Small clinics and district laboratories test blood for glucose, urea, lipids and liver enzymes in short, mixed runs. They need a benchtop biochemistry analyzer that does any test on any sample in any order. The operator stands in front and loads it from above. Disposables arrive irregularly, so the reaction cells must be washed on board and reused.

Samples come in 13 x 75 mm tubes. Reagents come in 25 mL wedge bottles, 63 mm long, 5 to 15 mm wide and 68 mm high; they must stay cold while the drives are switched off. Cans for water, detergent and waste stand under the bench, each with a float switch on a two-pin 12 mm plug. Power comes by an IEC C13 lead, and a computer runs the analyzer through a nine-pin serial port.

We are an instrument maker with a sheet-metal and machine shop. We assemble by hand in small batches and can tool up for at most five injection moulds.

| Target | Value |
|---|---|
| Yearly volume | 200 |
| Speed | 200 tests an hour |
| On board | at least 35 tubes and 35 bottles |
| Load of samples and reagents | 2.5 kg, even all on one side |
| Reaction volume | 150 to 300 µL |
| Reaction temperature | 37 °C |
| Reaction followed for | 10 minutes |
| Wavelengths | 340, 405, 450, 510, 546, 578, 630, 700 nm |
| Reagent temperature, room at 25 °C | 12 °C at most |
| Bench space, opened or shut, without hoses and leads | 850 wide x 850 deep x 900 mm high |
| Mass | 60 kg at most, carried by two people |
| Supply | 230 V, 460 W |

# The design

**1. Eighteen seconds a test: one probe, sixty cells**

200 tests an hour leave 18 s for each. I time one transfer of 175 µL (fetch, dose, return) at 7.1 s; a 300 µL dose adds 0.8 s. Sample and reagent take 14.2 s, which leaves 3.8 s for rinsing. A second probe would add a drive and a column that single-reagent tests don't need. Tests with two reagents take 21.3 s and miss the target. The buyer must say whether 200 an hour may count single-reagent tests only; if not, the second probe is needed after all, and room for it on the deck.

Eight cells are always being washed. With 40 cells a reaction gets 32 x 18 s = 9.6 min, which is too short. With 60 it gets 15.6 min.

**2. Two discs side by side**

Tubes and bottles share one tray with 40 places, tubes at radius 137 mm and bottle necks at 110. A separate sample disc of similar size would make a row of about 304 + 276 + 300 = 880 mm, over the width limit before any deck lies between them. Two openings leave 77 mm of deck for the rinse wells.

**3. The smallest reaction sets the cell**

The light port is 3 mm wide and centred 2.5 mm above the cell floor, so liquid must stand above 4 mm. In a cell 5 x 6 mm, 150 µL stands 5 mm high. A 10 mm light path would leave 2.5 mm. Cells are moulded in strips of ten, in optical acrylic that must pass 340 nm. Two pins locate each strip and two thumb screws hold it.

**4. Eight colours in one pass**

With a filter wheel, eight turns of the rotor at 120°/s take 24 s, longer than the cycle. So a diffuser spreads the beam over eight fixed filters, each square to its ray and with its own photodiode.

**5. Heat before the cell, not in it**

The heated trough passes 1.1 to 1.4 mm from the cells. Through that air, 300 µL warms with a time constant of about 7 min (1.26 J/K over 0.003 W/K). Reagent is therefore warmed in the probe head, where seven turns of 1 mm bore hose hold 0.31 mL, a full dose. From 9 to 37 °C takes 35 J, or 3.5 s at 10 W. The timed transfer leaves liquid in the coil for only about 1 to 3 s, so part of that heat must come from the warm spool, which is to be tested. The trough then only has to hold the temperature.

**6. A cold bowl under a turning tray**

Two 50 W Peltier modules cool a spun aluminium bowl, whose floor lies 5 mm under the tray. Acetal posts take a screw from each end, so no metal joins bowl and table.

With 2.5 kg at radius 119 mm, the tray would tip off its 48 mm hub. A pilot 21 mm long with 0.08 mm play limits the dip at the rim to about 0.6 mm; the tray clears the bowl's screw heads by 1.8 mm.

A lift-off cover shuts the bowl: 3 mm acrylic over 4 mm of foam, with two 12 mm holes through which the needle reaches necks and tubes. By estimate, wall and floor let in 0.4 W/K, the bare opening 1.0 and the covered one 0.2. Uncovered, the reagents settle at about 14 °C, where 1.4 x 11 = 15 W come in. The coolers pump about 1 W less for each degree colder, so with the cover on they balance near 9 °C, at 0.6 x 16 = 10 W. Two pins let the cover on one way only; its raised middle clears the tray's handle and is the grip.

**7. Arms that park clear of both openings**

The probe swings on a 166 mm arm. One arc of 49° meets necks, tubes, well and cells, and the parked arm covers neither opening. A linear beam for the same 138 mm of travel would overhang both.

A preloaded ball spline lets the column lift and turn while both motors stay on the frame. Carrying the 275 g swing motor would add nearly half to the 0.6 kg that moves. Play of 0.01 mm at the spline's 8 mm radius would show as 0.2 mm at the needle, hence the preload.

A spring carries the arm's weight. The probe needs 87 mm to reach a bottle's floor and has 100. The stirrer uses the same drive and column with a 64 mm arm; its paddle passes the cell wall by only about 0.7 mm, against which its run-out and the errors of arm and strip have still to be added up.

**8. Washing without measuring each cell**

Eight sprung needle stations come down together and land 1 mm before the lift ends. Six dispense and suck, one sucks, and the last carries a PVC wiper of 4.6 x 5.6 mm. The head shifts 1.75 mm each way, so it is set with the wiper in a cell and then clamped. Whether a washed cell is clean enough to reuse isn't shown: carry-over from test to test must be measured before release.

**9. What each axis needs**

Masses are estimates, and the inertias are upper limits. Ramps take 0.1 s, the tray's 0.15 s.

| Axis | Needs | Drive rating |
|---|---|---|
| Tray, 5:1 belt | 0.069 kg m² x 21 rad/s² = 1.5 N m | 2 N m |
| Rotor, 6:1 belt | 0.023 x 21 = 0.5 N m | 2.4 N m |
| Probe swing, 4:1 belt | 0.0083 x 31 = 0.3 N m | 0.5 N m |
| Arm lifts | spring less weight 13 N, ramp and friction 3 N | 20 N |
| Wash lift | eight needle springs x 2 N = 16 N | 40 N |
| Plunger pumps | at their valves' limits: 6 bar on 12.6 mm² = 8 N; 3 bar on 64 mm² = 19 N | 90 N |

- With 200-step motors, 5:1 puts each tray place on 25 whole steps, and 6:1 puts each cell on 20.
- The one-sided tray load puts 2.9 N m / 34 mm = 86 N on each 6004 bearing, which carries kilonewtons.
- A jam at the lift's 26 N peak bends the probe column with 4.3 N m. Taken as 13.6 mm round over its ball tracks, it sees 20 MPa.

**10. Metering and wet lines**

A lapped 4 mm ceramic plunger on a 2 mm lead gives 0.13 µL a whole step. Its valve sits on the barrel, so no soft hose lies in the metered volume. A 9 mm plunger feeds the four water needles. The pair of wells, the bowl and the trough each drain by gravity through a port of their own, so none of the three backs up into another.

**11. Body, lid and supply**

An 8 mm aluminium base carries everything; 20 mm bars carry 1.5 mm steel covers. The front shell's lip lies under the base, so a lift bears on the plate.

The 3 mm acrylic lid weighs about 3 kg and needs at most 7.5 N m. Two 5 N m friction hinges hold it at any angle. Shut, its front rim leaves about 12 mm for fingers.

A 24 V supply feeds drives, trough heater, preheater and lamp; a 12 V supply feeds cooling, the reagent heater and the main board. A switch at the front of the left side cuts only the 24 V. Arm leads and the probe hose run down the hollow columns into slack loops. Seven boards share the work, with a serial bus between main, driver and valve boards.

**Making, at 200 a year**

- Base and tables: laser-cut 6061, drilled and tapped in jigs.
- Covers: laser-cut steel; only the front shell is bent, with a rolled 45 mm shoulder. Edges that hands meet are broken 0.3 mm before powder coating.
- Spindles: turned 303 with ground seats, 20.01 mm for the pressed bearing and 19.98 for the sliding one.
- Arm uprights, heads and carriages: milled 6061, the same for both arms.
- Cell strips and clamps: moulded, 1,200 of each; the cells have 0.6° draft.
- Hinge blocks: moulded ABS, 2.4 mm rear wall, one mould a side.
- Lid: formed over one tool, with walls leaning 3 to 14°.
- Tray cover: formed over a small tool of its own, then drilled; its foam is cut and glued on.
- Arm covers: sintered PA12, 1.6 mm walls, no mould.
- Bought: motors, belts, rails, splines, pumps, valves, supplies, hinges.

**Assembly and service**

1. Feet, supplies with their roof, pumps and manifolds go on the base.
2. Screw slides and carousel drives are built on the bench and set on standoffs and pillars.
3. Trough, cold bowl, arm drives, fluid panel and board plate follow.
4. Posts, rails, side panels, front shell, deck, hinges and rear panel close the body.
5. Rotor, tray, wash head, arm heads and tray cover go on from above, then the lid.

Four side screws free the front shell for lamp, valves and plunger pumps. With its cover off, the tray lifts out by its handle. Removing the deck means taking off the arm heads, wash head, lid, rear panel and hinges first.

**Check against the brief**

| Target | Verdict |
|---|---|
| 200 tests an hour | To be tested with one reagent; missed with two (169 at best) |
| 35 tubes, 35 bottles | Met: 40 and 40 |
| 2.5 kg on one side | Met: 1.5 of 2 N m, tray stays clear |
| 150 to 300 µL | Met: 5 to 10 mm of liquid; the pump draws 500 µL |
| 37 °C | To be tested |
| 10 minutes | Met: 15.6 |
| Wavelengths | One filter each, but not shown at 340 nm: the diffuser gives each filter under 1 % of the beam, so the signal there must be worked out from the lamp's data, then tested |
| Reagents at 12 °C | To be tested: about 9 °C under the cover, by the sum in section 6. Missed while it is off (about 14 °C, estimated), so it must go back on after each loading |
| Cold with drives off | Met: the side switch cuts only the 24 V, and cooling runs on 12 V |
| Bench space | Met: 772 x 747 x 823 mm, lid at its worst |
| 60 kg | Met on an estimate of 51 kg; to be weighed |
| 230 V, 460 W | Met by the sum, to be measured: the valve board never runs trough heater and 50 W preheater together, so 346 W / 0.86 = 402 W, for a slower warm-up. Both at once would make 396 W, which at 86 % efficiency is 460 W, with no margin |
| Five moulds | Met: four |
| Tubes, bottles, mains, serial, float plugs | Met: 13.5 mm holes, bottle windows 0.3 mm larger all round, C14 inlet, DE-9 socket, two-pin 12 mm sockets |

Weak spots still open:

- The bowl's floor is level and keeps a film of condensate; it must be given a fall to its drain, and be set lower for that, since the tray clears its screw heads by only 1.8 mm.
- The wash head has no overflow needles, so a cell can spill into the trough if its suction needle clogs. The six filling stations need them: a third 1.5 mm tube fits the 3.7 mm bore of each sheath, but the sheath's top has holes for only two, and the suction manifold has tails for only the eight needles of today.

**Hands under the lid and under the lip**

- Without a lid switch the arms could move under an open lid. A magnetic switch stands on the deck 434 mm in front of the hinges, and its magnet hangs about 5 mm above it on the lid's wall. The contact is open by 20 mm, when the front rim has risen 15 x 505 / 434 = 17 mm. It releases a relay at the inlet of each of the three driver boards and one before the paddle, which would otherwise fling sample as the spring lifts it from a cell. Raising the lid so halts the run; with the lid shut, the operator starts it again and the axes first find home. If a relay stays closed under an open lid, the main board refuses the start.
- The steel deck shortens the magnet's reach, so the switch is to be tested in place; if the reach is too short, the drives stay off.
- There is no stop button; either power switch stops the arms.
- Feet 15 mm high would leave fingers only 13.5 mm under the front lip. The feet are 30 mm high, which makes that 28.5 mm.

The buyer's answer on two-reagent tests still holds up release; the second probe they may need, and room for it on the deck, aren't in the model that follows.

design.py (build123d, millimetres) builds the pieces and their assembly, and ends with product, the parts list, where each made piece names the folder of its shop programs. Part 1 of 6:

FILE: design.py
"""Benchtop biochemistry analyzer: two carousels, probe arm, stirrer arm, wash head, two plunger pumps."""

import functools
import math
from bisect import bisect
from collections import defaultdict, namedtuple
from itertools import accumulate

from build123d import *


# ---- Body
WIDTH, DEPTH, DECK, SHOULDER = 750, 540, 290, 45
PANEL, SEAM = 1.5, 0.3
EDGE_BREAK = 0.3  # at 45 degrees, on the cut edges that a hand meets
UNDER_DECK, INSIDE_X, INSIDE_Y = DECK - PANEL, WIDTH / 2 - PANEL, DEPTH / 2 - PANEL
FOOT_H, BASE_T, BAR = 15, 8, 20  # the base plate's underside above z = 0, its thickness, and the frame bars
BASE = FOOT_H + BASE_T
DECK_FRONT = -211
RAIL_Y = (DECK_FRONT + BAR / 2, INSIDE_Y - BAR / 2)
POSTS = [(s * (INSIDE_X - BAR / 2), y) for y in RAIL_Y for s in (-1, 1)]
SIDE_SCREW_Z, REAR_SCREW_Z = (60, 235), (45, 250)
SIDE_SCREWS, REAR_SCREWS = [(y, z) for y in RAIL_Y for z in SIDE_SCREW_Z], [(x, z) for x, _ in POSTS[2:] for z in REAR_SCREW_Z]
SHELL_SCREW_Y, SHELL_SCREW_Z, SHELL_LIP_X = -256, (55, 215), 350  # four screws in the sides free the front shell, for lamp, pumps and valves
SHELL_UNDER = 26  # the front shell's lower lip, under the base plate
PANEL_PLAY = 0.6  # between the side panels and that lip
FEET, FOOT_SEAT = [(x, y) for x in (-265, 265) for y in (-155, 230)], 4.5  # near the tables' outer pillars, so that the base plate stays flat
FOOT = (40, 34, 30)  # diameters and height, which leaves 28.5 for fingers under the front lip
RAISE = FOOT[2] - FOOT_H  # heights are laid out from z = 0, this far above the bench; copies, joints and cables are raised by it at the end
BADGE, BADGE_AT = (146, 30, 0.8), (-266, 224)
DECK_PILLARS, DECK_CLINCHES, DECK_STUD = [(-97, 177), (102, 150)], [(147, 193), (247, 193)], (-9, -110)
HOSE_HOLE, HOSE_HOLE_D, COLUMN_HOLE, COLUMN_PASS = (30, 165), 18, 20, 18  # the columns pass their grommets with 1 a side, twice the deck's play
DECK_SEAL, SEAL_REBATE = 4, 3  # sponge cords shut the deck's front and rear seams
COVER_PIN_R, COVER_PIN_TURNS, COVER_PIN = 164, (90, 308), (5, 7, 4)
COVER_R, COVER_T, COVER_FOAM, COVER_HOLE, COVER_SWINGS = 170, 3, 4, 12, (-28.8, -18.85)  # the needle passes 5 above the tray's cover; its swings to necks and tubes

# ---- Lid, about its hinge axis and shut
HINGE_Y, HINGE_Z, HINGE_D, LID_OPEN = 262, DECK + 11, 18, 74
HINGE_X = (281, 315, 356)  # leaf from the first to the second, fixed barrel on to the third
HINGE_FOOT_X, HINGE_LEAF_X, HINGE_LEAF_Y, HINGE_PAD_Y = (323, 345), (288, 308), -18, (-26, -10)
LID_SHUT, LID_WIDE, HINGE_LUG = -75, 15, 40  # the hinges stop the lid; shut, its front rim leaves room for a finger
LID_RIM, LID_REAR, LID_FRONT, LID_WALL = 9.5, 13.5, -505.5, 3
LID_SIDE_H, LID_BAND_H, LID_BAND = 175, 205, (160, 195)  # depths
LID_BOW_Y, LID_BOW_R, LID_CORNER_R, LID_EDGE_R = -215, 400, 26, 20
LID_DRAFT, LID_REAR_LEAN, LID_FRONT_LEAN = 3, 14, 8
TRIM_T, TRIM_H = 1.5, 7
LID_SWITCH, LID_SWITCH_SEAT, LID_SWITCH_AT, LID_SWITCH_HOLES = (26, 36, 13), 8, (354, -172), [(0, -11), (0, 11)]  # far in front of the hinges, so that it opens early
LID_LEAD, LID_GROMMET, LID_MAGNET_H = (354, -145), (3, 6, 9), 13  # the magnet's middle lies that high above the rim, clear of the trim
BLOCK_X, BLOCK_SHELF, BLOCK_H, BLOCK_WALL, BLOCK_RIBS = (272, 366), 26, 112, 2.4, (294, 314, 334, 351)
BLOCK_FILLET, BLOCK_ROOT, BLOCK_DRAFT = BLOCK_WALL / 2, BLOCK_WALL / 4, 0.8  # radii in the bays and at the roots of the webs under them
BLOCK_GUSSET, BLOCK_WEB, BLOCK_BOSS = 2.5, 2.8, 8.8  # at their roots

# ---- Carousels
REAGENT_AT, REAGENT_OPENING, HANDLE_TURN = (-190, -22), 304, 15
ROTOR_AT, ROTOR_OPENING, ROTOR_TURN = (175, 14), 276, 3
REAGENT_TABLE, ROTOR_TABLE, TABLE_T, INSULATOR = 150, 211, 6, 32
REAGENT_PILLARS = [(x, y) for x in (-105, 105) for y in (-125, 125)]
ROTOR_PILLARS = [(x, y) for x in (-82, 120) for y in (-115, 60)]
INSULATORS = [(x, y) for x in (-85, 85) for y in (-85, 85)]
HUB_Z, HUB_TOP, HUB_D, TRAY_HUB_D, PILOT_D, HUB_CIRCLE = 52, 68, 56, 48, 24, 20  # above the table
HUB_SCREW_Z = HUB_Z + 3.5  # the set screw passes under a tapped hole for the reaction disc
TRAY_PILOT, DISC_PILOT = (21, 0.08), (10, 0.03)  # height and play: the long one keeps a one-sided load from tipping the tray
SPINDLE_D, SPINDLE_TOP, SPINDLE_END, SPINDLE_FLAT = 25, 64, -62, 11.7
HOUSING_END, HOUSING_SEAT, HOUSING_CIRCLE, CAP_CIRCLE = -50, -4, 34, 25
CODE_R, FORK_WALL, FORK_T, INDEX_Y, FORK_FOOT = 47, -51, 3, 17, [(-67, -2), (-67, 19)]
BOWL_FLOOR, BOWL_TOP, BOWL_R, BOWL_WALL, BOWL_CORNER, BOWL_HOLE, FOAM = 200, 266, 153, 2, 8, 56, 10  # the cold floor lies 5 under the tray
DRIP_COLLAR, POST_D, POST_THREAD = (TRAY_HUB_D + 3, 64, 14), 12, 15  # the collar's bore, flange and height; the acetal posts under bowl and trough
COOLER_Y, COOLER_SCREW_X, COLD_BLOCK, PELTIER, PELTIER_T, PELTIER_SEAT, SINK, SINK_H = (-95, 95), (-26, 26), 12, 40, 4, 0.5, 80, 36
DRAIN, BOWL_SENSOR, BOWL_BOSS, SEAL_T, COLD_SIZE, COOLER_FOAM = (136, 0), (-136, 0), (16, 6), 1, (66, 48), 5
TRAY_FLOOR, TRAY_T, TRAY_R, RACK_Z, RING_Z, RING_T, RING_R = 207, 3, 149, 235, 258, 10, 123  # a tube stands 15 above the ring
PLACES, SAMPLE_R, SAMPLE_HOLE, TRAY_POST_R, TRAY_POST_TURN = 40, 137, 13.5, 128, 51  # holes for 13 x 75 sample tubes
BOTTLE_R, NECK_R, BOTTLE_H, BOTTLE_GAP = (56, 119), 110, 68, 1.8  # the necks stand 10 above the ring
BOSS_D, BOSS_TOP, BOSS_CIRCLE, HANDLE, HANDLE_BAR = 75, 240, 34, (75, 52), 12
CUVETTES, SEGMENTS, CUVETTE_R, CUVETTE_H = 60, 6, 120, 30
LIGHT_PATH, CUVETTE_W, CUVETTE_WALL, STRIP_T, CLAMP_T = 5, 6, 1.1, 1.5, 2.5
DISC_Z, DISC_T, DISC_R, KNOB_R, KNOB_TURN, CAP = ROTOR_TABLE + HUB_TOP, 5, 114, 100, 24, (54, 12)
SEGMENT_PIN_R, SEGMENT_PIN_TURN, STRIP_TAB = 108, 16, (90, 14, 8)  # the tab's radius, width and height
STRIP_Z = DISC_Z + DISC_T
BEAM_Z = STRIP_Z + STRIP_T - CUVETTE_H + 2.5
TROUGH_Z, TROUGH_FLOOR, TROUGH_R = ROTOR_TABLE + INSULATOR, 7, (105, 115, 125, 133)  # the warm walls pass 1.4 from the cuvettes
CUTOUT_R, TROUGH_SENSOR, TROUGH_DRAIN = 121, (-35, 126), (23, 118)  # the holes for cut-out and sensor lie under the walls
OPTICS_W, OPTICS_H, LAMP_Y, DETECTOR_Y = 40, 64, (-184, -140), (-101, -66)
LAMP_FEET, DETECTOR_FEET = [(x, -162) for x in (-13, 13)], [(x, sum(DETECTOR_Y) / 2) for x in (-13, 13)]
LAMP_D, LAMP_SCREW_Y, DIODE_R = 16, LAMP_Y[0] + 5, 12.5
FILTERS, FILTER_D, FILTER_PLATE_T, DETECTOR_SCREWS = 8, 6, 12, [(x, y) for x in (-15.5, 15.5) for y in (-13.5, 13.5)]
DIFFUSER_DEPTH, DIODE_CELL, GASKET_T, FILTER_PLATE = 4, (8, 2), 0.5, (OPTICS_W, 36)

# ---- Arms: the drive's +x points from the column to its upright
PROBE_AT, PROBE_TURN, PROBE_REACH, PROBE_DRIVE_TURN, PROBE_STROKE = (-31, 156), -79, 166, 90, 100
STIRRER_AT, STIRRER_TURN, STIRRER_REACH, STIRRER_DRIVE_TURN, STIRRER_DROP = (16, -78), -55, 64, -120, 43
COLUMN_D, COLUMN_FOOT, COLUMN_BORE, TRACK_W, TRACK_FLOOR, TRACK_START = 15.95, 212, 8, 4.05, 6.8, 230
SPLINE_NUT, SLEEVE_FLANGE = (31, 50), 43  # the nut of a size 16 ball spline
ARM_Z, ARM_BOSS, ARM_T, ARM_BOSS_D = DECK + 117, 12, 4, 24
ARM_RIB = (125, 2.5, 5)  # length, width and height of the ribs under the probe cover
COLUMN_TOP = ARM_Z + 2
UPRIGHT_X, UPRIGHT_Y, UPRIGHT_FEET = (36, 48), (-50, -36, 42), (4, 32)
HEAD_Z, HEAD_T, HEAD_W, HEAD_SCREW_Y, NUT_CAP_R = 250, 16, 62, (-20, 20), 26.5
HEAD_TOP = HEAD_Z + HEAD_T
SWING_MOTOR_Z, NUT_Z, NUT_TOP, FLAG_CIRCLE, FLAG_SECTOR = 260, 235.5, 284, 18.5, (-40, 85)  # the spline nut turns 2 under the deck's grommet
PROBE_SWING, STIRRER_SWING, STOP_PIN_R = (-115, 25), (-5, 90), 27  # a pin ends the swing before the probe cover meets the shut lid
LIFT_MOTOR_X, BELT_Y, LIFT_MOTOR_Z, IDLER_Z, LIFT_PULLEY_X = 40, -26, 55, 225, 32
LIFT_RAIL, LIFT_RAIL_Z, BLOCK_Z, BUFFER_Y = 150, 147, 198, 11.5
CARRIAGE_X, CARRIAGE_Y, CARRIAGE_Z = (-19, 10, 23), (-19.3, -17, 26.5), (180, 214, 228)
CLAMP_SCREWS, FLAG_SCREWS, RETAINERS = [(13.5, 184.5), (13.5, 198)], [(16.5, 186), (16.5, 206)], [(0, -14.7), (0, 14.7)]
LIFT_FORK_Z, SPRING_AT, SPRING_Z = 192, (9, 42), (132, 260)  # the upper post stands in the head
BALANCE_SPRING, NEEDLE_SPRING = (18, 1.2), (7, 0.5)  # outside and wire
BALANCE_COILS, BALANCE_FREE = 37, 77  # 5.7 N at the top of the stroke, 17.7 N at its foot
SPRING_POST_L, HOOK_GROOVE = 23, (2.8, 1.4)  # each hook lies in a groove of its post: diameter and width
SPRING_POST_D, HOME_EARLY, FLAG_TURNS = 4, 3, (225, 135)  # the lift finds home short of its buffer; the swing flags of probe and stirrer
NEEDLE_TIP, PADDLE_TIP = DECK + 8, DECK + 6
PROBE_W, PROBE_COVER_SCREWS, STIRRER_W, STIRRER_COVER_SCREWS = 36, (24, 99), 28, (20, 42)
PROBE_ROWS = [(-18, 42), (10, 44), (50, 44), (80, 52), (110, 63), (130, 64), (150, 58), (160, 53), (184, 50)]  # along the arm, height
STIRRER_ROWS = [(-14, 36), (6, 36), (22, 35), (34, 36), (48, 41), (60, 42), (78, 42)]
COVER_WALL, CRASH_TURN, CRASH_TRAVEL = 1.6, -9, 4
LEVEL_BOARD, LEVEL_AT, LEVEL_HOLES = (60, 26), 59, [(-26, 0), (26, 0)]
SPOOL_AT, SPOOL_STAND, SPOOL, SPOOL_CORE, COIL = 120, 2, (22, 32), (16, 8), (7, 2.6)  # seven turns of the probe's hose hold 0.31 mL, from 0.07 mL behind the tip
PROBE_BORE, PROBE_POINT = 0.5, (0.9, 10, 3)  # one bore from end to end; the tip's diameter, length and taper
WELL_D, WELL_BODY, WELL_BORE, WELL_END, WELL_INLET, WELL_THREAD = 36, 30, 10, 188, 272, 10
WELL_STEM, WELL_SHOULDER = 20, 266  # under its inlet a well is slim, and passes the stirrer's spring by 5
DRAIN_THREAD, DRAIN_STUD, DRAIN_TAIL, DRAIN_BORE, ORIFICE = 8, 6, 6, 4.5, 0.5  # a drain takes 0.6 L/min by gravity; an orifice passes 0.14 L/min at 1.5 bar

# ---- Wash head, about the rotor's axis, and the screw slide that it shares with the pumps
WASH_TURN, WASH_POST_R, WASH_POST_TURN, NEEDLES = 135, 151, 6, 8
WASH_Z, WASH_PLATE_T, WASH_GAP = DECK + 45, 4, 18
WASH_SCREWS, WASH_DOWELS, POST_PIN_R = [(138, 8), (138, 20)], [(143, 2), (141.5, 26)], 5.2
WASH_SET_HOLE, CLAMP_WASHER = 8.5, (5.3, 15, 2)  # the head shifts 1.75 each way and turns on its post; it is clamped from above with the wiper in a cuvette
SHEATH_D, TUBE_D, TUBE_WALL, TUBE_OFF, HOLDER, GUIDE_PIN_X = 4.95, 1.5, 0.25, 1, (16, 7, 7), 7.5
CRASH_FORK_X, NEEDLE_TOP, DISPENSE_TIP, DISPENSE_BEND, SUCTION_MITRE = 22, 88, 20, 78, 20
SLIDE_T, SLIDE_H, SLIDE_W, SLIDE_WEB, SLIDE_POST_X = 3, 125, 64, 28, -26
SLIDE_RAIL, SLIDE_RAIL_Z, SLIDE_LOW, SLIDE_STROKE, SLIDER_T, SLIDER_BLOCK = 100, 62, 14, 45, 12, 27
SLIDE_FEET, SLIDE_FORK = [(x, y) for x in (-14, 17) for y in (-26.5, 26.5)], (8, 17.75)
SLIDER_FLAG_Z, BARREL_SCREWS = (14, 27), [(SLIDE_POST_X, -15), (SLIDE_POST_X, 15)]
WASH_STAND, WASH_LIFTED, PUMP_STAND, PUMP_LIFTED = 80, 35.5, 40, 20  # the sprung needles land on the cuvettes' floors 1 before the lift ends
PUMPS_AT, PLUNGER_D, FLOATING_JOINT = [(245, -205), (315, -205)], (4, 9), 24
VALVE_PAD, PAD_SCREWS = (26, 20, 12), [(-9.5, 0), (9.5, 0)]  # the dosing valve sits on its barrel, so that no soft hose lies in the metered volume

# ---- Fluidics and electrics
FLUID_PANEL_X, FLUID_PANEL_Y, FLUID_PANEL_TOP, FLUID_FEET = (20, 200), -205, 170, [(35, -190), (185, -190)]
VALVES_AT, PREHEATER_AT, PREHEATER = [(71 + 26 * k, 142) for k in range(4)], (110, 62), (80, 44, 20)  # the two wells, the wash pump, detergent
TWO_WAY, THREE_WAY, HOSE_NUT = (7, 19), (4.5, 13, 21.5), (7, 7)  # heights of a valve's tails; a union nut holds each hose that is under pressure
PREHEATER_SCREWS, PREHEATER_CHANNELS, LINER = [(-32, 0), (32, 0)], (-13, 13), (8, 4)
PRESSURE_AT, PRESSURE_HOLES = (165, 108), [(-9, 0), (9, 0)]
LIQUID_PUMPS, PORTS = [(215, y) for y in (-70, -15, 40)], [(y, 55) for y in (-70, -35, 0)]  # water, detergent, cuvette waste
FLOAT_SOCKETS, CANS = [(y, z + 21) for y, z in PORTS], ("water can", "detergent can", "waste can")  # over each port, a socket for the float switch in its can
DRAIN_PORTS = [(y, 42) for y in (-130, 80, 115)]  # rinse wells, cold bowl and trough: none can back up into another
PUMP_FEET, VALVE_HOLES = [(-15, -21), (15, 21)], [(0, -9), (0, 9)]
MANIFOLDS = {"Suction": (8, 2, (125, 125)), "Detergent": (2, 2, (145, 175)), "Rinse": (4, 2, (190, 175)), "Water": (4, 3, (120, -135)), "Drain": (2, DRAIN_TAIL, (125, -40))}  # tails, their diameter, place
TAIL_PITCH = {2: 6, 3: 9, DRAIN_TAIL: 12}
DRAIN_STAND = 40  # the drain manifold stands above its port, so that the hoses fall all the way
CLIP_X, CLIP_SCREW_Y, CLIP_WALL, CLIP_BORES = -54, 10, 1.2, (6.2, 3.2, 3.2)  # cable clips of probe, stirrer and wash head
EARTH_BAR_AT, EARTH_BAR_HOLES, EARTH_PITCH = (-345, 0), [(0, -27), (0, 27)], 9
SUPPLY_24, SUPPLY_12 = (-235, 205), (-205, 94)
SUPPLY_24_HOLES = [(x, y) for x in (-75, 75) for y in (-25, 25)]
SUPPLY_12_HOLES = [(x, y) for x in (-58.5, 58.5) for y in (-38.5, 38.5)]
SHIELD_X, SHIELD_Y, SHIELD_H, SHIELD_FEET, SHIELD_POST = (-351, -107), (33, 264), 60, [(-116.5, y) for y in (55, 215)], (-335, 130)
SHIELD_LIP, SHIELD_NOTCH, SHIELD_GROMMET = 10, (234, 50), (16, 19, 22)  # the low-voltage leads leave by the notch; a grommet seals the pillar that passes the roof
CASE_FANS, INLET_AT, SWITCH_AT, SERIAL_AT, EARTH_AT = [(-290, 200), (-190, 200)], (-315, 68), (-165, 200), (250, 55), (-335, 60)  # the switch is at the front of the left side
BOARD_PLATE_X, BOARD_PLATE_Y, BOARD_PLATE_FEET = (55, 345), 210, [(x, 197) for x in (70, 200, 330)]
BOARD_T, BOARD_STAND, BOARD_EDGE = 1.6, 8, 5
MAIN_BOARD, DRIVER_BOARD, VALVE_BOARD, DETECTOR_BOARD = (140, 90), (120, 60), (140, 90), (64, 60)
CAN_H, CAN_WALL, CAN_ROOF, CAN_SCREWS = 5, 2, 1.5, [(x, -25.5) for x in (-27.5, 27.5)]  # the can over the detector's amplifiers
MAIN_AT, DRIVERS_AT, VALVE_AT, DETECTOR_DROP = (268, 218), [(122, z) for z in (95, 165, 235)], (268, 115), 12
MAIN_PLUGS = {"power": (-50, -33), "cooler 1": (-48, 36), "cooler 2": (-26, 36), **{f"fan {k + 1}": (10 * k, 38) for k in range(4)}, "pressure": (42, 38),
              "bowl": (54, 38), "lid": (-62, 10), "detector": (-1, -38), "probe": (21, -38), "bus": (40, -38), "serial": (54, -38)}
DRIVER_PLUGS = {"power": (44, 22), **{f"motor {k + 1}": (29 * k - 40, 24) for k in range(3)}, **{f"sensor {k + 1}": (12 * k - 44, -24) for k in range(4)}, "bus in": (32, -24), "bus out": (44, -24)}
VALVE_PLUGS = {"power": (-50, -36), "trough heater": (-54, 37), "preheater": (-34, 37), **{f"valve {k + 1}": (9 * k - 22, 39) for k in range(5)}, **{f"pump {k + 1}": (9 * k + 36, 39) for k in range(3)},
               "paddle": (63, 18), "lamp": (62, -18), "trough": (-10, -39), "water": (0, -39), "crash": (28, -39), "bus in": (40, -39), "bus out": (52, -39),
               **{can: (-65, 6 - 10 * k) for k, can in enumerate(CANS)}}
DETECTOR_PLUG, LEVEL_PLUGS = (25.5, 12), {"main": (-18, 0), "heater": (4, 9), "crash": (17, 9), "needle": (17, -8)}
BOARD_WINDOWS, FLOOR_WINDOWS = [(190, z) for z in (150, 225)], [(x, 47) for x in (135, 265)]
BOARD_WINDOW, FLOOR_WINDOW, INLET_HOLES, SERIAL_HOLES = (52, 18), (112, 28), [(-20, 0), (20, 0)], [(-12.5, 0), (12.5, 0)]

# ---- Standard parts
PITCH = {2: 0.4, 3: 0.5, 4: 0.7, 5: 0.8, 6: 1, 8: 1.25}
CLEAR = {2: 2.4, 3: 3.4, 4: 4.5, 5: 5.5, 6: 6.6}
PRESS, BOND = 0.02, 0.03  # holes are reamed under size for pressed pins, and over size for pins in retaining compound
Motor = namedtuple("Motor", "side length pitch thread pilot shaft reach")
NEMA17, NEMA17_SCREW, NEMA23 = Motor(42.3, 40, 31, 3, 22, 5, 24), Motor(42.3, 34, 31, 3, 22, 8, 100), Motor(56.4, 56, 47.14, 4, 38.1, 6.35, 24)
Belt = namedtuple("Belt", "pitch width land back tooth")
GT2, HTD3 = Belt(2, 6, 0.254, 0.376, 0.75), Belt(3, 9, 0.381, 0.85, 1.15)
Stage = namedtuple("Stage", "belt small large teeth")
SWING, LIFT, REAGENT_STAGE, ROTOR_STAGE = Stage(GT2, 20, 80, 125), Stage(GT2, 20, 20, 190), Stage(HTD3, 16, 80, 110), Stage(HTD3, 16, 96, 120)
B6004, B6807, B6901 = (20, 27, 42, 12), (35, 38.8, 47, 7), (12, 15.8, 24, 6)  # bore, inner ring, outside, width
BLOCK_L, BLOCK_H12, BLOCK_HOLES = 34.7, 13, [(y, z) for y in (-10, 10) for z in (-7.5, 7.5)]  # size 12 miniature rail
FORK_HOLES, CUTOUT_HOLES, FAN_HOLES = (-9.5, 9.5), (-12, 12), [(x, y) for x in (-35.75, 35.75) for y in (-35.75, 35.75)]
UP, DOWN, RIGHT, LEFT, BACK, FRONT = (0, 0, 1), (0, 0, -1), (1, 0, 0), (-1, 0, 0), (0, 1, 0), (0, -1, 0)
CUT, LOW = Mode.SUBTRACT, (Align.CENTER, Align.CENTER, Align.MIN)


def polar(r, angle, about=(0, 0)):
    return about[0] + r * math.cos(math.radians(angle)), about[1] + r * math.sin(math.radians(angle))


def ring(r, count, first=0):
    return [polar(r, first + 360 * k / count) for k in range(count)]


def square(pitch, about=(0, 0)):
    return [(about[0] + x * pitch / 2, about[1] + y * pitch / 2) for x in (-1, 1) for y in (-1, 1)]


def corners(size):
    return [(x * (size[0] / 2 - BOARD_EDGE), y * (size[1] / 2 - BOARD_EDGE)) for x in (-1, 1) for y in (-1, 1)]


def shifted(points, *origins):
    return [(o[0] + x, o[1] + y) for o in origins for x, y in points]


def at_z(z, points):
    return [(x, y, z) for x, y in points]


def at_x(x, points):
    return [(x, y, z) for y, z in points]


def at_y(y, points):
    return [(x, y, z) for x, z in points]


def stand(at, z=0, turn=0):
    return Location((*at, z), (0, 0, turn))


def seen(place, points):
    """Points of a unit's plan, in the plan of the base."""
    return [tuple((place * Pos(*p)).position)[:2] for p in points]


def pitch_radius(belt, teeth):
    return teeth * belt.pitch / (2 * math.pi)


def centres(stage):
    """The centre distance at which the belt is taut."""
    r, big, c = pitch_radius(stage.belt, stage.small), pitch_radius(stage.belt, stage.large), 100
    for _ in range(20):
        a = math.asin((big - r) / c)
        c = (stage.teeth * stage.belt.pitch - math.pi * (big + r) - 2 * a * (big - r)) / (2 * math.cos(a))
    return c


def manifold_feet(count, tail):
    return [(s * (count * TAIL_PITCH[tail] / 2 + 6), 0) for s in (-1, 1)]


MANIFOLD_FEET = [p for count, tail, at in MANIFOLDS.values() for p in shifted(manifold_feet(count, tail), at)]
WASH_POST = polar(WASH_POST_R, WASH_TURN + WASH_POST_TURN, ROTOR_AT)
COVER_PINS = [polar(COVER_PIN_R, a, REAGENT_AT) for a in COVER_PIN_TURNS]
COVER_HOLES = seen(stand(REAGENT_AT).inverse(), [polar(PROBE_REACH, PROBE_TURN + a, PROBE_AT) for a in COVER_SWINGS])
LID_SWITCH_SCREWS = shifted(LID_SWITCH_HOLES, LID_SWITCH_AT)
WELLS = [polar(PROBE_REACH, PROBE_TURN, PROBE_AT), polar(STIRRER_REACH, STIRRER_TURN, STIRRER_AT)]
ARM_FRAMES = [stand(PROBE_AT, 0, PROBE_DRIVE_TURN), stand(STIRRER_AT, 0, STIRRER_DRIVE_TURN)]
SLIDE_FRAMES = [stand((WASH_POST[0] + SLIDE_POST_X, WASH_POST[1]), BASE + WASH_STAND, 180), *(stand(p, BASE + PUMP_STAND, 90) for p in PUMPS_AT)]
CLIP_FRAMES = [*(f * Pos(CLIP_X, 0, BASE) for f in ARM_FRAMES), stand((HOSE_HOLE[0], HOSE_HOLE[1] - 17), BASE, -90)]
CLIP_SCREWS = [p for f in CLIP_FRAMES for p in seen(f, [(0, CLIP_SCREW_Y)])]
HEAD_STUD = seen(ARM_FRAMES[1].inverse(), [DECK_STUD])[0]
NEEDLE_TURNS = [360 / CUVETTES * (k - (NEEDLES - 1) / 2) for k in range(NEEDLES)]
BOARDS = [(MAIN_BOARD, MAIN_AT), (VALVE_BOARD, VALVE_AT), *((DRIVER_BOARD, p) for p in DRIVERS_AT)]
BOARD_HOLES = [p for size, at in BOARDS for p in shifted(corners(size), at)]
ROOF_PILLAR, INLET_SCREWS = shifted(REAGENT_PILLARS, REAGENT_AT)[1], shifted([p[::-1] for p in INLET_HOLES], INLET_AT)  # the inlet lies on its side, under the roof

# ======== Features. Each piece keeps a list of its holes, turned outline and folds for the workshop.
Bore = namedtuple("Bore", "kind d at way depth blind sink pocket")
noted = {}


def piece(make):
    @functools.cache
    @functools.wraps(make)
    def built(*sizes):
        noted.clear()
        noted["holes"] = []
        part = make(*sizes)
        part.features = dict(noted)
        return part
    return built


def facing(point, way):
    return Location(Plane(point, z_dir=way))


def block(x0, x1, y0, y1, z0, z1, mode=Mode.ADD):
    with Locations(((x0 + x1) / 2, (y0 + y1) / 2, (z0 + z1) / 2)):
        Box(abs(x1 - x0), abs(y1 - y0), abs(z1 - z0), mode=mode)


def rod(d, z0, z1, at=((0, 0),), mode=Mode.ADD):
    with Locations(*at_z(z0, at)):
        Cylinder(d / 2, z1 - z0, align=LOW, mode=mode)


def peg(d, points, way, length, mode=Mode.ADD):
    with Locations(*[facing(p, way) for p in points]):
        Cylinder(d / 2, length, align=LOW, mode=mode)


def hexagon(flats, z0, z1, mode=Mode.ADD):
    with BuildSketch(Plane.XY.offset(z0)) as section:
        RegularPolygon(flats / 2, 6, major_radius=False)
    extrude(section.sketch, z1 - z0, mode=mode)


def outline(points, plane=Plane.XY):
    """A closed outline; a point's third number rounds that corner."""
    with BuildSketch(plane) as sketch:
        Polygon(*[p[:2] for p in points], align=None)
        for x, y, r in [p for p in points if len(p) > 2]:
            fillet(sketch.vertices().sort_by_distance((x, y, 0))[0], r)
    return sketch.sketch


def prism(points, plane, length, mode=Mode.ADD):
    extrude(outline(points, plane), length, dir=plane.z_dir, mode=mode)


def turned(*profile):
    """A body of revolution about z from (diameter, z) points; a third number chamfers that corner."""
    points = []
    for before, p, after in zip((profile[-1], *profile), profile, (*profile[1:], profile[0])):
        here = Vector(p[0] / 2, p[1])
        ends = [here + (Vector(q[0] / 2, q[1]) - here).normalized() * p[2] for q in (before, after)] if len(p) > 2 else [here]
        points += [(round(v.X, 4), round(v.Y, 4)) for v in ends]
    noted["profile"] = points
    revolve(outline(points, Plane.XZ), Axis.Z)


def drill(d, points, way, depth, blind=False, sink=0, pocket=None, kind="drill"):
    """Holes from points on a face. kind: drill, tap (d is the thread), ream, bore (milled through), seat (bored flat) or cut (by laser). pocket: a counterbore's diameter and depth."""
    wall, core, end = [(d, 0), (d, depth)], d, depth
    if kind == "tap" and blind:
        core, end = d - PITCH[d], depth + 3 * PITCH[d]
        wall += [(core, depth), (core, end)]
    if sink:
        wall[:1] = [(sink, 0), (d, (sink - d) / 2)]
    if pocket:
        wall[:1] = [(pocket[0], 0), pocket, (d, pocket[1])]
    tip = end + (0.3 * core if blind and kind != "seat" else 0)
    tool = revolve(outline([(0, 0), *((w / 2, z) for w, z in wall), (0, tip)], Plane.XZ), Axis.Z, mode=Mode.PRIVATE)
    with Locations(*[facing(p, way) for p in points]):
        add(tool, mode=CUT)
    noted["holes"] += [Bore(kind, d, tuple(p), tuple(way), depth, blind, sink, pocket) for p in points]


def tap(d, points, way, depth, blind=False):
    drill(d, points, way, depth, blind, kind="tap")


def ream(d, points, way, depth, blind=False):
    drill(d, points, way, depth, blind, kind="ream")


def seat(d, point, way, depth):
    drill(d, [point], way, depth, True, sink=d + 0.6, kind="seat")


def folded(points, plane, width, thickness):
    """A bent strip. The points run along its outside, turning left; a corner's third number is its outside radius."""
    ways = [(Vector(b[:2]) - Vector(a[:2])).normalized() for a, b in zip(points, points[1:])]
    lefts = [Vector(-w.Y, w.X) * thickness for w in ways]
    steps = [lefts[0], *(a + b for a, b in zip(lefts, lefts[1:])), lefts[-1]]
    inside = [(p[0] + s.X, p[1] + s.Y, *(r - thickness for r in p[2:])) for p, s in zip(points, steps)]
    noted["fold"] = (points, plane, thickness)
    prism(points + inside[::-1], plane, width)


def slots(points, length, width, plane, depth, turn=0):
    with BuildSketch(plane) as sketch:
        with Locations(*points):
            SlotOverall(length, width, rotation=turn)
    extrude(sketch.sketch, depth, mode=CUT)


def break_edges(edges):
    noted["broken"] = True
    chamfer(edges, EDGE_BREAK)


def sector(r0, r1, a0, a1, z, corner=0):
    with BuildSketch(Plane.XY.offset(z)) as sketch:
        with BuildLine():
            ThreePointArc(polar(r1, a0), polar(r1, (a0 + a1) / 2), polar(r1, a1))
            Line(polar(r1, a1), polar(r0, a1))
            ThreePointArc(polar(r0, a1), polar(r0, (a0 + a1) / 2), polar(r0, a0))
            Line(polar(r0, a0), polar(r1, a0))
        make_face()
        if corner:
            fillet(sketch.vertices(), corner)
    return sketch.sketch


def box_outline(x0, x1, y0, y1, r):
    return [(x0, y0, r), (x1, y0, r), (x1, y1, r), (x0, y1, r)]


def across_y(y):
    """A plane whose sketch is (x, z) and that is extruded from y toward the front."""
    return Plane.XZ.offset(-y)


# ======== Lofted covers
def section(x, y0, y1, z0, z1, n, mid, slope, side):
    """The outline across X at x: y0 to y1 wide at height mid, z0 to z1 high. n: 2 an ellipse, 3 full, 6 nearly square; (above, below) if they differ. Both halves lean in from mid by slope, the draft."""
    y, half, edges = (y0 + y1) / 2, (y1 - y0) / 2, []
    for high, power in zip((z1 - mid, z0 - mid), n if isinstance(n, tuple) else (n, n)):
        if abs(high) < 1e-6:
            edges.append(Edge.make_line((x, y1, mid), (x, y0, mid)))
            continue
        lean = min(slope * abs(high), 0.6 * half)
        turns = [k * math.pi / 400 for k in range(401)]
        rise = [abs(math.sin(t)) ** (2 / power) if 0 < k < 400 else 0 for k, t in enumerate(turns)]
        fine = [Vector(x, y + (half - lean * r) * math.copysign(abs(math.cos(t)) ** (2 / power), math.cos(t)), mid + high * r) for t, r in zip(turns, rise)]
        run = [0, *accumulate((b - a).length for a, b in zip(fine, fine[1:]))]
        spots = [(bisect(run, s := run[-1] * k / 12) - 1, s) for k in range(1, 12)]
        points = [fine[0], *(fine[i] + (fine[i + 1] - fine[i]) * ((s - run[i]) / (run[i + 1] - run[i])) for i, s in spots), fine[-1]]
        ways = [Vector(0, -lean, way * high).normalized() * (run[-1] / 12) for way in (1, -1)]
        edges.append(Edge.make_spline(points, ways, parameters=list(range(13)), scale=False))
    return Wire([edges[side < 0], Edge.make_line((x, y0, mid), (x, y1, mid))] if side else edges)


def rounded(s, depth, how):
    """Rows that close the end s over depth: a "dome", a barrel about "y" or "z" (which narrows at its tip, for draft), or "flat" with an edge of that radius."""
    x, y0, y1, z0, z1, n, mid = s
    y, out = (y0 + y1) / 2, []
    for f in (0.12, 0.2, 0.3, 0.4, 0.5, 0.6, 0.7, 0.8, 0.87, 0.93, 0.97, 0.99, 1):
        fy, fz = {"dome": (f, f), "y": (1, f), "z": (f, 1 - (1 - f) ** 4 * 1.3), "flat": (1, 1)}[how]
        edge = abs(depth) * (1 - f) * (how == "flat")
        out.append((x + depth * (1 - math.sqrt(1 - f * f)), y + (y0 - y) * fy + edge, y + (y1 - y) * fy - edge, mid + (z0 - mid) * fz + edge, mid + (z1 - mid) * fz - edge, n, mid))
    return out


def even(rows):
    """Rows at even steps, on curves that pass through the given ones and never overshoot them: a loft through uneven sections bulges."""
    flat = [(*r[:5], *(r[5] if isinstance(r[5], tuple) else (r[5], r[5])), r[6]) for r in rows]
    steps = [math.hypot(b[0] - a[0], max(abs(v - u) for u, v in zip(a[1:5], b[1:5]))) for a, b in zip(flat, flat[1:])]
    rates = [[(v - u) / h for u, v in zip(a, b)] for a, b, h in zip(flat, flat[1:], steps)]
    slopes = [rates[0], *([2 * p * q / (p + q) if p * q > 0 else 0 for p, q in zip(a, b)] for a, b in zip(rates, rates[1:])), rates[-1]]
    out, count = [], min(max(round(sum(steps) / 15), 20), 40)
    for i in range(count):
        s, k = i * sum(steps) / (count - 1), 0
        while k < len(steps) - 1 and s > steps[k]:
            s, k = s - steps[k], k + 1
        t, h = s / steps[k], steps[k]
        r = [(1 + 2 * t) * (1 - t) ** 2 * a + t * (1 - t) ** 2 * h * p + t * t * (3 - 2 * t) * b + t * t * (t - 1) * h * q for a, b, p, q in zip(flat[k], flat[k + 1], slopes[k], slopes[k + 1])]
        out.append((*r[:5], (r[5], r[6]), r[7]))
    return out


def laid(rows, wall, start, end, past):
    rows = [(*r[:5], r[5] if len(r) > 5 else 2.5, r[6] if len(r) > 6 else (r[3] + r[4]) / 2) for r in rows]
    if wall:
        slope = lambda k, i: (rows[min(k + 1, len(rows) - 1)][i] - rows[max(k - 1, 0)][i]) / (rows[min(k + 1, len(rows) - 1)][0] - rows[max(k - 1, 0)][0])
        rows = [(r[0], *(r[i] + wall * math.hypot(1, slope(k, i)) * (1 if i % 2 else -1) for i in range(1, 5)), *r[5:]) for k, r in enumerate(rows)]
    for way, how in ((1, start), (-1, end)):
        first, rest = (rows[0], rows[1:]) if way > 0 else (rows[-1], rows[-2::-1])
        first = (first[0] + way * (wall if how else -past * bool(wall)), *first[1:])
        rows = ((rounded(first, way * max(how[0] - wall, 1), how[1]) if how else [first]) + rest)[::way]
    return even(rows)


def body(rows, wall=0.0, start=None, end=None, side=0, past=1.0, draft=1.5, at=Plane.XY):
    """A smooth solid along X through rows (x, y0, y1, z0, z1, n, mid); n and mid may be left off; mid = z0 (a flat bottom) is for solid bodies with square or dome ends only.
    start, end: (depth, "dome", "y", "z" or "flat") closes that end inside the first or last x, round or with an edge radius, and the next row lies further in than depth; None cuts it square and leaves it open.
    With wall: the room inside, which runs past an open end. side: 1 or -1 gives only what lies above or below mid; a room then reaches 1 past it, so that a half shell is the one less the other. at: where X, Y and Z lie."""
    rows = [(*r[:6], r[6] - side * bool(wall)) for r in laid(rows, wall, start, end, past)]
    near = [(rows[max(k - 1, 0)], rows[min(k + 1, len(rows) - 1)]) for k in range(len(rows))]
    steep = [min(math.hypot(1, max(abs(b[1] - a[1]), abs(b[2] - a[2])) / (b[0] - a[0])), 4) for a, b in near]
    return Solid.make_loft([at * section(*r, math.tan(math.radians(draft)) * s, side) for r, s in zip(rows, steep)])


# ======== Frame and covers
@piece
def make_base_plate():
    arm_feet = [p for f in ARM_FRAMES for p in seen(f, [(sum(UPRIGHT_X) / 2, y) for y in UPRIGHT_FEET])]
    with BuildPart() as plate:
        prism(box_outline(-INSIDE_X + SEAM, INSIDE_X - SEAM, -INSIDE_Y + 2, INSIDE_Y - SEAM, 2), Plane.XY.offset(FOOT_H), BASE_T)
        for y, length in ((-60, 110), (27, 44)):  # room air for the front cooler and the rear one
            slots([(REAGENT_AT[0] + 20 * k, REAGENT_AT[1] + y) for k in range(-3, 4)], length, 10, Plane.XY.offset(FOOT_H), BASE_T, 90)
        drill(CLEAR[6], at_z(BASE, POSTS + DECK_PILLARS + shifted(REAGENT_PILLARS, REAGENT_AT) + shifted(ROTOR_PILLARS, ROTOR_AT)), DOWN, BASE_T)
        drill(CLEAR[5], at_z(BASE, arm_feet), DOWN, BASE_T)
        drill(CLEAR[4], at_z(BASE, shifted(SUPPLY_24_HOLES, SUPPLY_24) + SHIELD_FEET), DOWN, BASE_T)
        drill(CLEAR[3], at_z(BASE, shifted(SUPPLY_12_HOLES, SUPPLY_12)), DOWN, BASE_T)
        tap(5, at_z(BASE, FEET), DOWN, BASE_T)
        tap(4, at_z(BASE, [SHIELD_POST] + BOARD_PLATE_FEET + FLUID_FEET + CLIP_SCREWS + [EARTH_AT] + shifted(EARTH_BAR_HOLES, EARTH_BAR_AT)), DOWN, BASE_T)
        tap(4, at_z(BASE, [p for f in SLIDE_FRAMES for p in seen(f, SLIDE_FEET)] + shifted(PUMP_FEET, *LIQUID_PUMPS) + MANIFOLD_FEET), DOWN, BASE_T)
    return plate.part


@piece
def make_corner_post():
    with BuildPart() as post:
        block(-BAR / 2, BAR / 2, -BAR / 2, BAR / 2, BASE, UNDER_DECK - BAR)
        tap(6, [(0, 0, BASE)], UP, 14, True)
        tap(6, [(0, 0, UNDER_DECK - BAR)], DOWN, 11, True)
        tap(4, [(BAR / 2, 0, z) for z in SIDE_SCREW_Z], LEFT, BAR)
        tap(4, [(0, BAR / 2, z) for z in REAR_SCREW_Z], FRONT, BAR)
    return post.part


@piece
def make_cross_rail():
    with BuildPart() as rail:
        block(-INSIDE_X, INSIDE_X, -BAR / 2, BAR / 2, UNDER_DECK - BAR, UNDER_DECK)
        block(-INSIDE_X, INSIDE_X, BAR / 2 - SEAL_REBATE, BAR / 2, UNDER_DECK - SEAL_REBATE, UNDER_DECK, CUT)
        drill(CLEAR[6], [(x, 0, UNDER_DECK) for x, _ in POSTS[:2]], DOWN, BAR, pocket=(11, 9))
        drill(CLEAR[4], [(s * x, HINGE_Y - RAIL_Y[1], UNDER_DECK) for x in HINGE_FOOT_X for s in (-1, 1)], DOWN, BAR)
    return rail.part


@piece
def make_front_shell(dressed=True):
    front, low, r = -DEPTH / 2, FOOT_H - PANEL, 2 * PANEL
    with BuildPart() as shell:
        folded([(DECK_FRONT, DECK - 22), (DECK_FRONT, DECK, r), (front, DECK, SHOULDER), (front, low, r), (front + SHELL_UNDER, low)], Plane.YZ.offset(-WIDTH / 2), WIDTH, PANEL)
        for s in (-1, 1):  # the lip passes between the side panels
            block(s * SHELL_LIP_X, s * WIDTH, DECK_FRONT - r, 0, DECK - 30, DECK, CUT)
        if dressed:  # the outside of both ends, and the lower lip, by which the analyzer is lifted
            ends = [min(end.edges(), key=lambda e: e.center().Y) for end in shell.faces().filter_by(Plane.YZ) if abs(end.center().X) > INSIDE_X]
            break_edges([*ends, shell.faces().sort_by(Axis.Z)[0].edges().sort_by(Axis.Y)[-1]])
    return shell.part


@piece
def make_shell_bracket():  # about the corner between front shell and side panel
    with BuildPart() as bracket:
        folded([(-20, 0), (0, 0, 2 * PANEL), (0, 22)], Plane.XY.offset(-10), 20, PANEL)
        drill(5.4, [(0, SHELL_SCREW_Y + INSIDE_Y, 0)], LEFT, PANEL, kind="cut")  # for an M4 clinch nut
    return bracket.part


@piece
def make_deck():
    edge = DECK_FRONT + SEAM
    with BuildPart() as deck:
        prism(box_outline(-WIDTH / 2, WIDTH / 2, edge, DEPTH / 2, 1), Plane.XY.offset(UNDER_DECK), PANEL)
        for d, at in ((REAGENT_OPENING, REAGENT_AT), (ROTOR_OPENING, ROTOR_AT)):
            rod(d, UNDER_DECK, DECK, [at], CUT)
        break_edges(deck.faces().filter_by(Plane.XY).edges())
        for d, places in ((COLUMN_HOLE, [PROBE_AT, STIRRER_AT, WASH_POST]), (HOSE_HOLE_D + 2, [HOSE_HOLE]),
                          (WELL_BODY + 0.3, WELLS), (LID_GROMMET[1], [LID_LEAD]), (CLEAR[3], LID_SWITCH_SCREWS), (COVER_PIN[2] + 0.2, COVER_PINS), (5, DECK_PILLARS + DECK_CLINCHES + [DECK_STUD]), (5, [(s * x, HINGE_Y) for x in HINGE_FOOT_X for s in (-1, 1)])):
            rod(d, UNDER_DECK, DECK, places, CUT)
    return deck.part


@piece
def make_cover_pin():
    d, height, shank = COVER_PIN
    with BuildPart() as pin:
        turned((0, -PANEL), (shank, -PANEL, 0.3), (shank, 0), (d, 0), (d, height, 1), (0, height))
    return pin.part


@piece
def make_side_panel(ported):
    low = FOOT_H + PANEL_PLAY
    with BuildPart() as panel:
        prism([(-INSIDE_Y, low, 2), (DEPTH / 2, low, 1), (DEPTH / 2, UNDER_DECK, 1), (-INSIDE_Y, UNDER_DECK, SHOULDER - PANEL)], Plane.YZ, PANEL)
        slots([(12 * k - 20, 120) for k in range(-10, 11)], 60, 4, Plane.YZ, PANEL, 90)
        inside, outside = panel.faces().filter_by(Plane.YZ).sort_by(Axis.X, reverse=not ported)
        break_edges([*outside.edges(), *inside.outer_wire().edges()])
        peg(5, at_x(0, SIDE_SCREWS + [(SHELL_SCREW_Y, z) for z in SHELL_SCREW_Z]), RIGHT, PANEL, CUT)
        if ported:
            peg(8.3, at_x(0, PORTS), RIGHT, PANEL, CUT)
            peg(12.3, at_x(0, DRAIN_PORTS + FLOAT_SOCKETS), RIGHT, PANEL, CUT)
        else:  # 19.2 x 13 opening for the rocker switch
            prism(box_outline(SWITCH_AT[0] - 9.6, SWITCH_AT[0] + 9.6, SWITCH_AT[1] - 6.5, SWITCH_AT[1] + 6.5, 0.5), Plane.YZ, PANEL, CUT)
    return panel.part


@piece
def make_rear_panel():
    face = across_y(DEPTH / 2)
    with BuildPart() as panel:
        prism(box_outline(-INSIDE_X + SEAM, INSIDE_X - SEAM, FOOT_H, UNDER_DECK, 1), face, PANEL)
        for k in range(-5, 6):  # fan grilles
            slots(shifted([(0, 6.5 * k)], *CASE_FANS), round(2 * math.sqrt(38 ** 2 - (6.5 * k) ** 2)), 4, face, PANEL)
        slots([(200 + 12 * k, 200) for k in range(-9, 10)], 60, 4, face, PANEL, 90)
        inside, outside = panel.faces().filter_by(Plane.XZ).sort_by(Axis.Y)
        break_edges([*outside.edges(), *inside.outer_wire().edges()])
        peg(5, at_y(DEPTH / 2, REAR_SCREWS), FRONT, PANEL, CUT)
        peg(5.2, at_y(DEPTH / 2, shifted(FAN_HOLES, *CASE_FANS)), FRONT, PANEL, CUT)
        for (x, z), w, h in ((INLET_AT, 47.5, 27.5), (SERIAL_AT, 19.2, 11)):  # IEC C14 inlet, DE-9 socket
            prism(box_outline(x - w / 2, x + w / 2, z - h / 2, z + h / 2, 0.5), face, PANEL, CUT)
        peg(3.2, at_y(DEPTH / 2, INLET_SCREWS + shifted(SERIAL_HOLES, SERIAL_AT)), FRONT, PANEL, CUT)
    return panel.part


@piece
def make_badge():
    with BuildPart() as badge:
        with BuildSketch():
            RectangleRounded(*BADGE[:2], 5)
        extrude(amount=BADGE[2])
    return badge.part


@piece
def make_pillar(d, length, top_thread):
    with BuildPart() as pillar:
        turned((0, 0), (d, 0, 0.5), (d, length, 0.5), (0, length))
        tap(6, [(0, 0, 0)], UP, 14, True)
        tap(top_thread, [(0, 0, length)], DOWN, 2 * top_thread, True)
    return pillar.part


@piece
def make_board_plate():
    y, r = BOARD_PLATE_Y + PANEL, 2 * PANEL
    with BuildPart() as plate:
        folded([(y - 24, BASE), (y, BASE, r), (y, UNDER_DECK, r), (y - 28, UNDER_DECK)], Plane.YZ.offset(BOARD_PLATE_X[0]), BOARD_PLATE_X[1] - BOARD_PLATE_X[0], PANEL)
        drill(5, at_z(BASE, BOARD_PLATE_FEET), UP, PANEL, kind="cut")
        drill(5.4, at_z(UNDER_DECK, DECK_CLINCHES), DOWN, PANEL, kind="cut")
        drill(4.2, at_y(y, BOARD_HOLES), FRONT, PANEL, kind="cut")
        slots(BOARD_WINDOWS, *BOARD_WINDOW, across_y(y), PANEL, 90)  # for the harness
        slots(FLOOR_WINDOWS, *FLOOR_WINDOW, across_y(y), PANEL)
    return plate.part


@piece
def make_fluid_panel():
    y = FLUID_PANEL_Y
    with BuildPart() as panel:
        folded([(y, FLUID_PANEL_TOP), (y, BASE, 2 * PANEL), (y + 25, BASE)], Plane.YZ.offset(FLUID_PANEL_X[0]), FLUID_PANEL_X[1] - FLUID_PANEL_X[0], PANEL)
        drill(5, at_z(BASE, FLUID_FEET), UP, PANEL, kind="cut")
        drill(CLEAR[3], at_y(y, shifted(VALVE_HOLES, *VALVES_AT) + shifted(PRESSURE_HOLES, PRESSURE_AT)), BACK, PANEL, kind="cut")
        drill(CLEAR[4], at_y(y, shifted(PREHEATER_SCREWS, PREHEATER_AT)), BACK, PANEL, kind="cut")
    return panel.part


@piece
def make_supply_shield():  # a roof over both supplies and the mains inlet, with a lip behind, a drip edge on the left and a wall against the wet side
    (x0, x1), (y0, y1), top, r = SHIELD_X, SHIELD_Y, BASE + SHIELD_H + PANEL, 2 * PANEL
    with BuildPart() as shield:
        folded([(y1 - r, top - PANEL), (y1, top - PANEL, r), (y1, top - PANEL + SHIELD_LIP)], Plane.YZ.offset(x0 + 2 * r), x1 - x0 - 4 * r, PANEL)
        noted["lip"] = ([(x, y1 - r, top) for x in (x0 + 2 * r, x1 - 2 * r)], SHIELD_LIP, r)
        folded([(x1 - 17, BASE), (x1, BASE, r), (x1, top, r), (x0, top, r), (x0, top - SHIELD_LIP)], across_y(y1 - r), y1 - r - y0, PANEL)
        prism(box_outline(SHIELD_NOTCH[0], y1 + 10, 0, BASE + SHIELD_NOTCH[1], 4), Plane.YZ.offset(x1), -20, CUT)
        drill(SHIELD_GROMMET[1], at_z(top, [ROOF_PILLAR]), DOWN, PANEL, kind="cut")
        drill(5.4, at_z(BASE, SHIELD_FEET), UP, PANEL, kind="cut")  # for M4 clinch nuts
        drill(CLEAR[4], at_z(top, [SHIELD_POST]), DOWN, PANEL, kind="cut")
    return shield.part

# ======== Lid
@functools.cache
def lid_form(inset):
    """The lid's outer body, smaller by inset all round; it runs on below the rim."""
    top, band, low = LID_RIM + LID_SIDE_H - inset, LID_RIM + LID_BAND_H - inset, LID_RIM + LID_SIDE_H - LID_BOW_R + 100
    flank = inset * math.tan(math.atan2(LID_BAND_H - LID_SIDE_H, LID_BAND[1] - LID_BAND[0]) / 2)
    half = [(WIDTH, low), (WIDTH, top), (LID_BAND[1] - flank, top, LID_CORNER_R + inset), (LID_BAND[0] - flank, band, LID_CORNER_R - inset)]
    across = outline(half + [(-p[0], *p[1:]) for p in half[::-1]], across_y(LID_BOW_Y))
    sides = [Plane((s * (WIDTH / 2 - TRIM_T), 0, LID_RIM), z_dir=(s, 0, math.tan(math.radians(LID_DRAFT)))).offset(-inset) for s in (-1, 1)]
    ends = [Plane((0, y, LID_RIM), z_dir=(0, s, math.tan(math.radians(a)))).offset(-inset) for y, s, a in ((LID_REAR, 1, LID_REAR_LEAN), (LID_FRONT, -1, LID_FRONT_LEAN))]
    with BuildPart() as form:
        extrude(across, 300, dir=BACK)
        revolve(across, Axis((0, LID_BOW_Y, LID_RIM + LID_SIDE_H - LID_BOW_R), RIGHT), 65)
        for walls, radius in ((sides, LID_CORNER_R), (ends, LID_EDGE_R)):
            split(bisect_by=Plane.XY.offset(LID_RIM - 12), keep=Keep.TOP)
            for wall in walls:
                split(bisect_by=wall, keep=Keep.BOTTOM)
            faces = [f for f in form.faces() if f.geom_type == GeomType.PLANE and any(f.normal_at().dot(w.z_dir) > 0.999 for w in walls)]
            fillet([e for f in faces for e in f.edges() if e.center().Z > LID_RIM - 11 and e.center().Y < 50], radius - inset)
    return form.part


@piece
def make_lid():
    outer, inner = lid_form(0), lid_form(LID_WALL)
    with BuildPart() as lid:
        add(outer)
        add(inner, mode=CUT)
        split(bisect_by=Plane.XY.offset(LID_RIM), keep=Keep.TOP)
    return lid.part


@piece
def make_lid_trim():
    outer, inner, groove = lid_form(-TRIM_T), lid_form(LID_WALL + TRIM_T), (lid_form(0) - lid_form(LID_WALL)).split(Plane.XY.offset(LID_RIM))
    with BuildPart() as trim:
        add(outer)
        add(inner, mode=CUT)
        block(-WIDTH, WIDTH, -DEPTH, DEPTH, LID_RIM - TRIM_T, LID_RIM - TRIM_T + TRIM_H, Mode.INTERSECT)
        add(groove, mode=CUT)
    return trim.part


@functools.cache
def block_room(inset):
    """What lies in front of the lid's rear wall and of a chamfer across its corner."""
    wall = Plane((0, LID_REAR, LID_RIM), x_dir=LEFT, z_dir=(0, 1, math.tan(math.radians(LID_REAR_LEAN)))).offset(-LID_WALL - 0.05 - inset)
    corner = BLOCK_X[1] - 18 - 0.4 * inset
    section = outline([(200, 0), (corner, 0), (corner + 70, -70), (corner + 70, -200), (200, -200)], Plane(wall.origin - 100 * wall.y_dir, x_dir=RIGHT, z_dir=wall.y_dir))
    return extrude(section, 300, dir=wall.y_dir, mode=Mode.PRIVATE)


def block_webs(roots, profile):
    """Drafted webs that hang from the hinge block's shelf with rounded roots, cut to a profile seen from the side."""
    x0, x1 = BLOCK_X
    with BuildPart(mode=Mode.PRIVATE) as webs:
        extrude(roots, BLOCK_SHELF, dir=DOWN, taper=BLOCK_DRAFT)
        block(x0 - 10, x1, -60, 40, BLOCK_SHELF, BLOCK_SHELF + 1)
        underside = webs.faces().filter_by(Plane.XY).group_by(Axis.Z)[1]
        fillet([edge for face in underside for wire in face.inner_wires() or [face.outer_wire()] for edge in wire.edges()], BLOCK_ROOT)
        prism(profile, Plane.YZ.offset(x0 - 10), x1 - x0 + 10, Mode.INTERSECT)
    return webs.part


@functools.cache
def block_foot():
    """Three gussets, and a pad for the hinge's leaf: two screw bosses, and two walls that bear before and behind them."""
    shelf, rim, (near, far) = BLOCK_SHELF, LID_RIM + TRIM_H, HINGE_PAD_Y
    with BuildSketch(Plane.XY.offset(shelf)) as gussets:
        with Locations(*[(x, HINGE_LEAF_Y) for x in (BLOCK_X[0] + 3, *BLOCK_RIBS[2:])]):
            Rectangle(BLOCK_GUSSET, 70)
    with BuildSketch(Plane.XY.offset(shelf)) as pad:
        with Locations(*[(x, HINGE_LEAF_Y) for x in HINGE_LEAF_X]):
            Rectangle(BLOCK_WEB, 70)
            Circle(BLOCK_BOSS / 2)
        with Locations(*[(sum(HINGE_LEAF_X) / 2, y) for y in (near + 1, far - 1)]):
            Rectangle(HINGE_LEAF_X[1] - HINGE_LEAF_X[0], BLOCK_WEB)
        offset(amount=BLOCK_FILLET), offset(amount=-BLOCK_FILLET)  # rounds the inside corners
    return [block_webs(gussets.sketch, [(-30, shelf), (-8, rim), (LID_REAR, rim), (LID_REAR, shelf)]),
            block_webs(pad.sketch, [(-34, shelf), (near - 0.5, 0), (far + 0.5, 0), (-8, 8, 3), (6, rim, 3), (LID_REAR, rim), (LID_REAR, shelf)])]
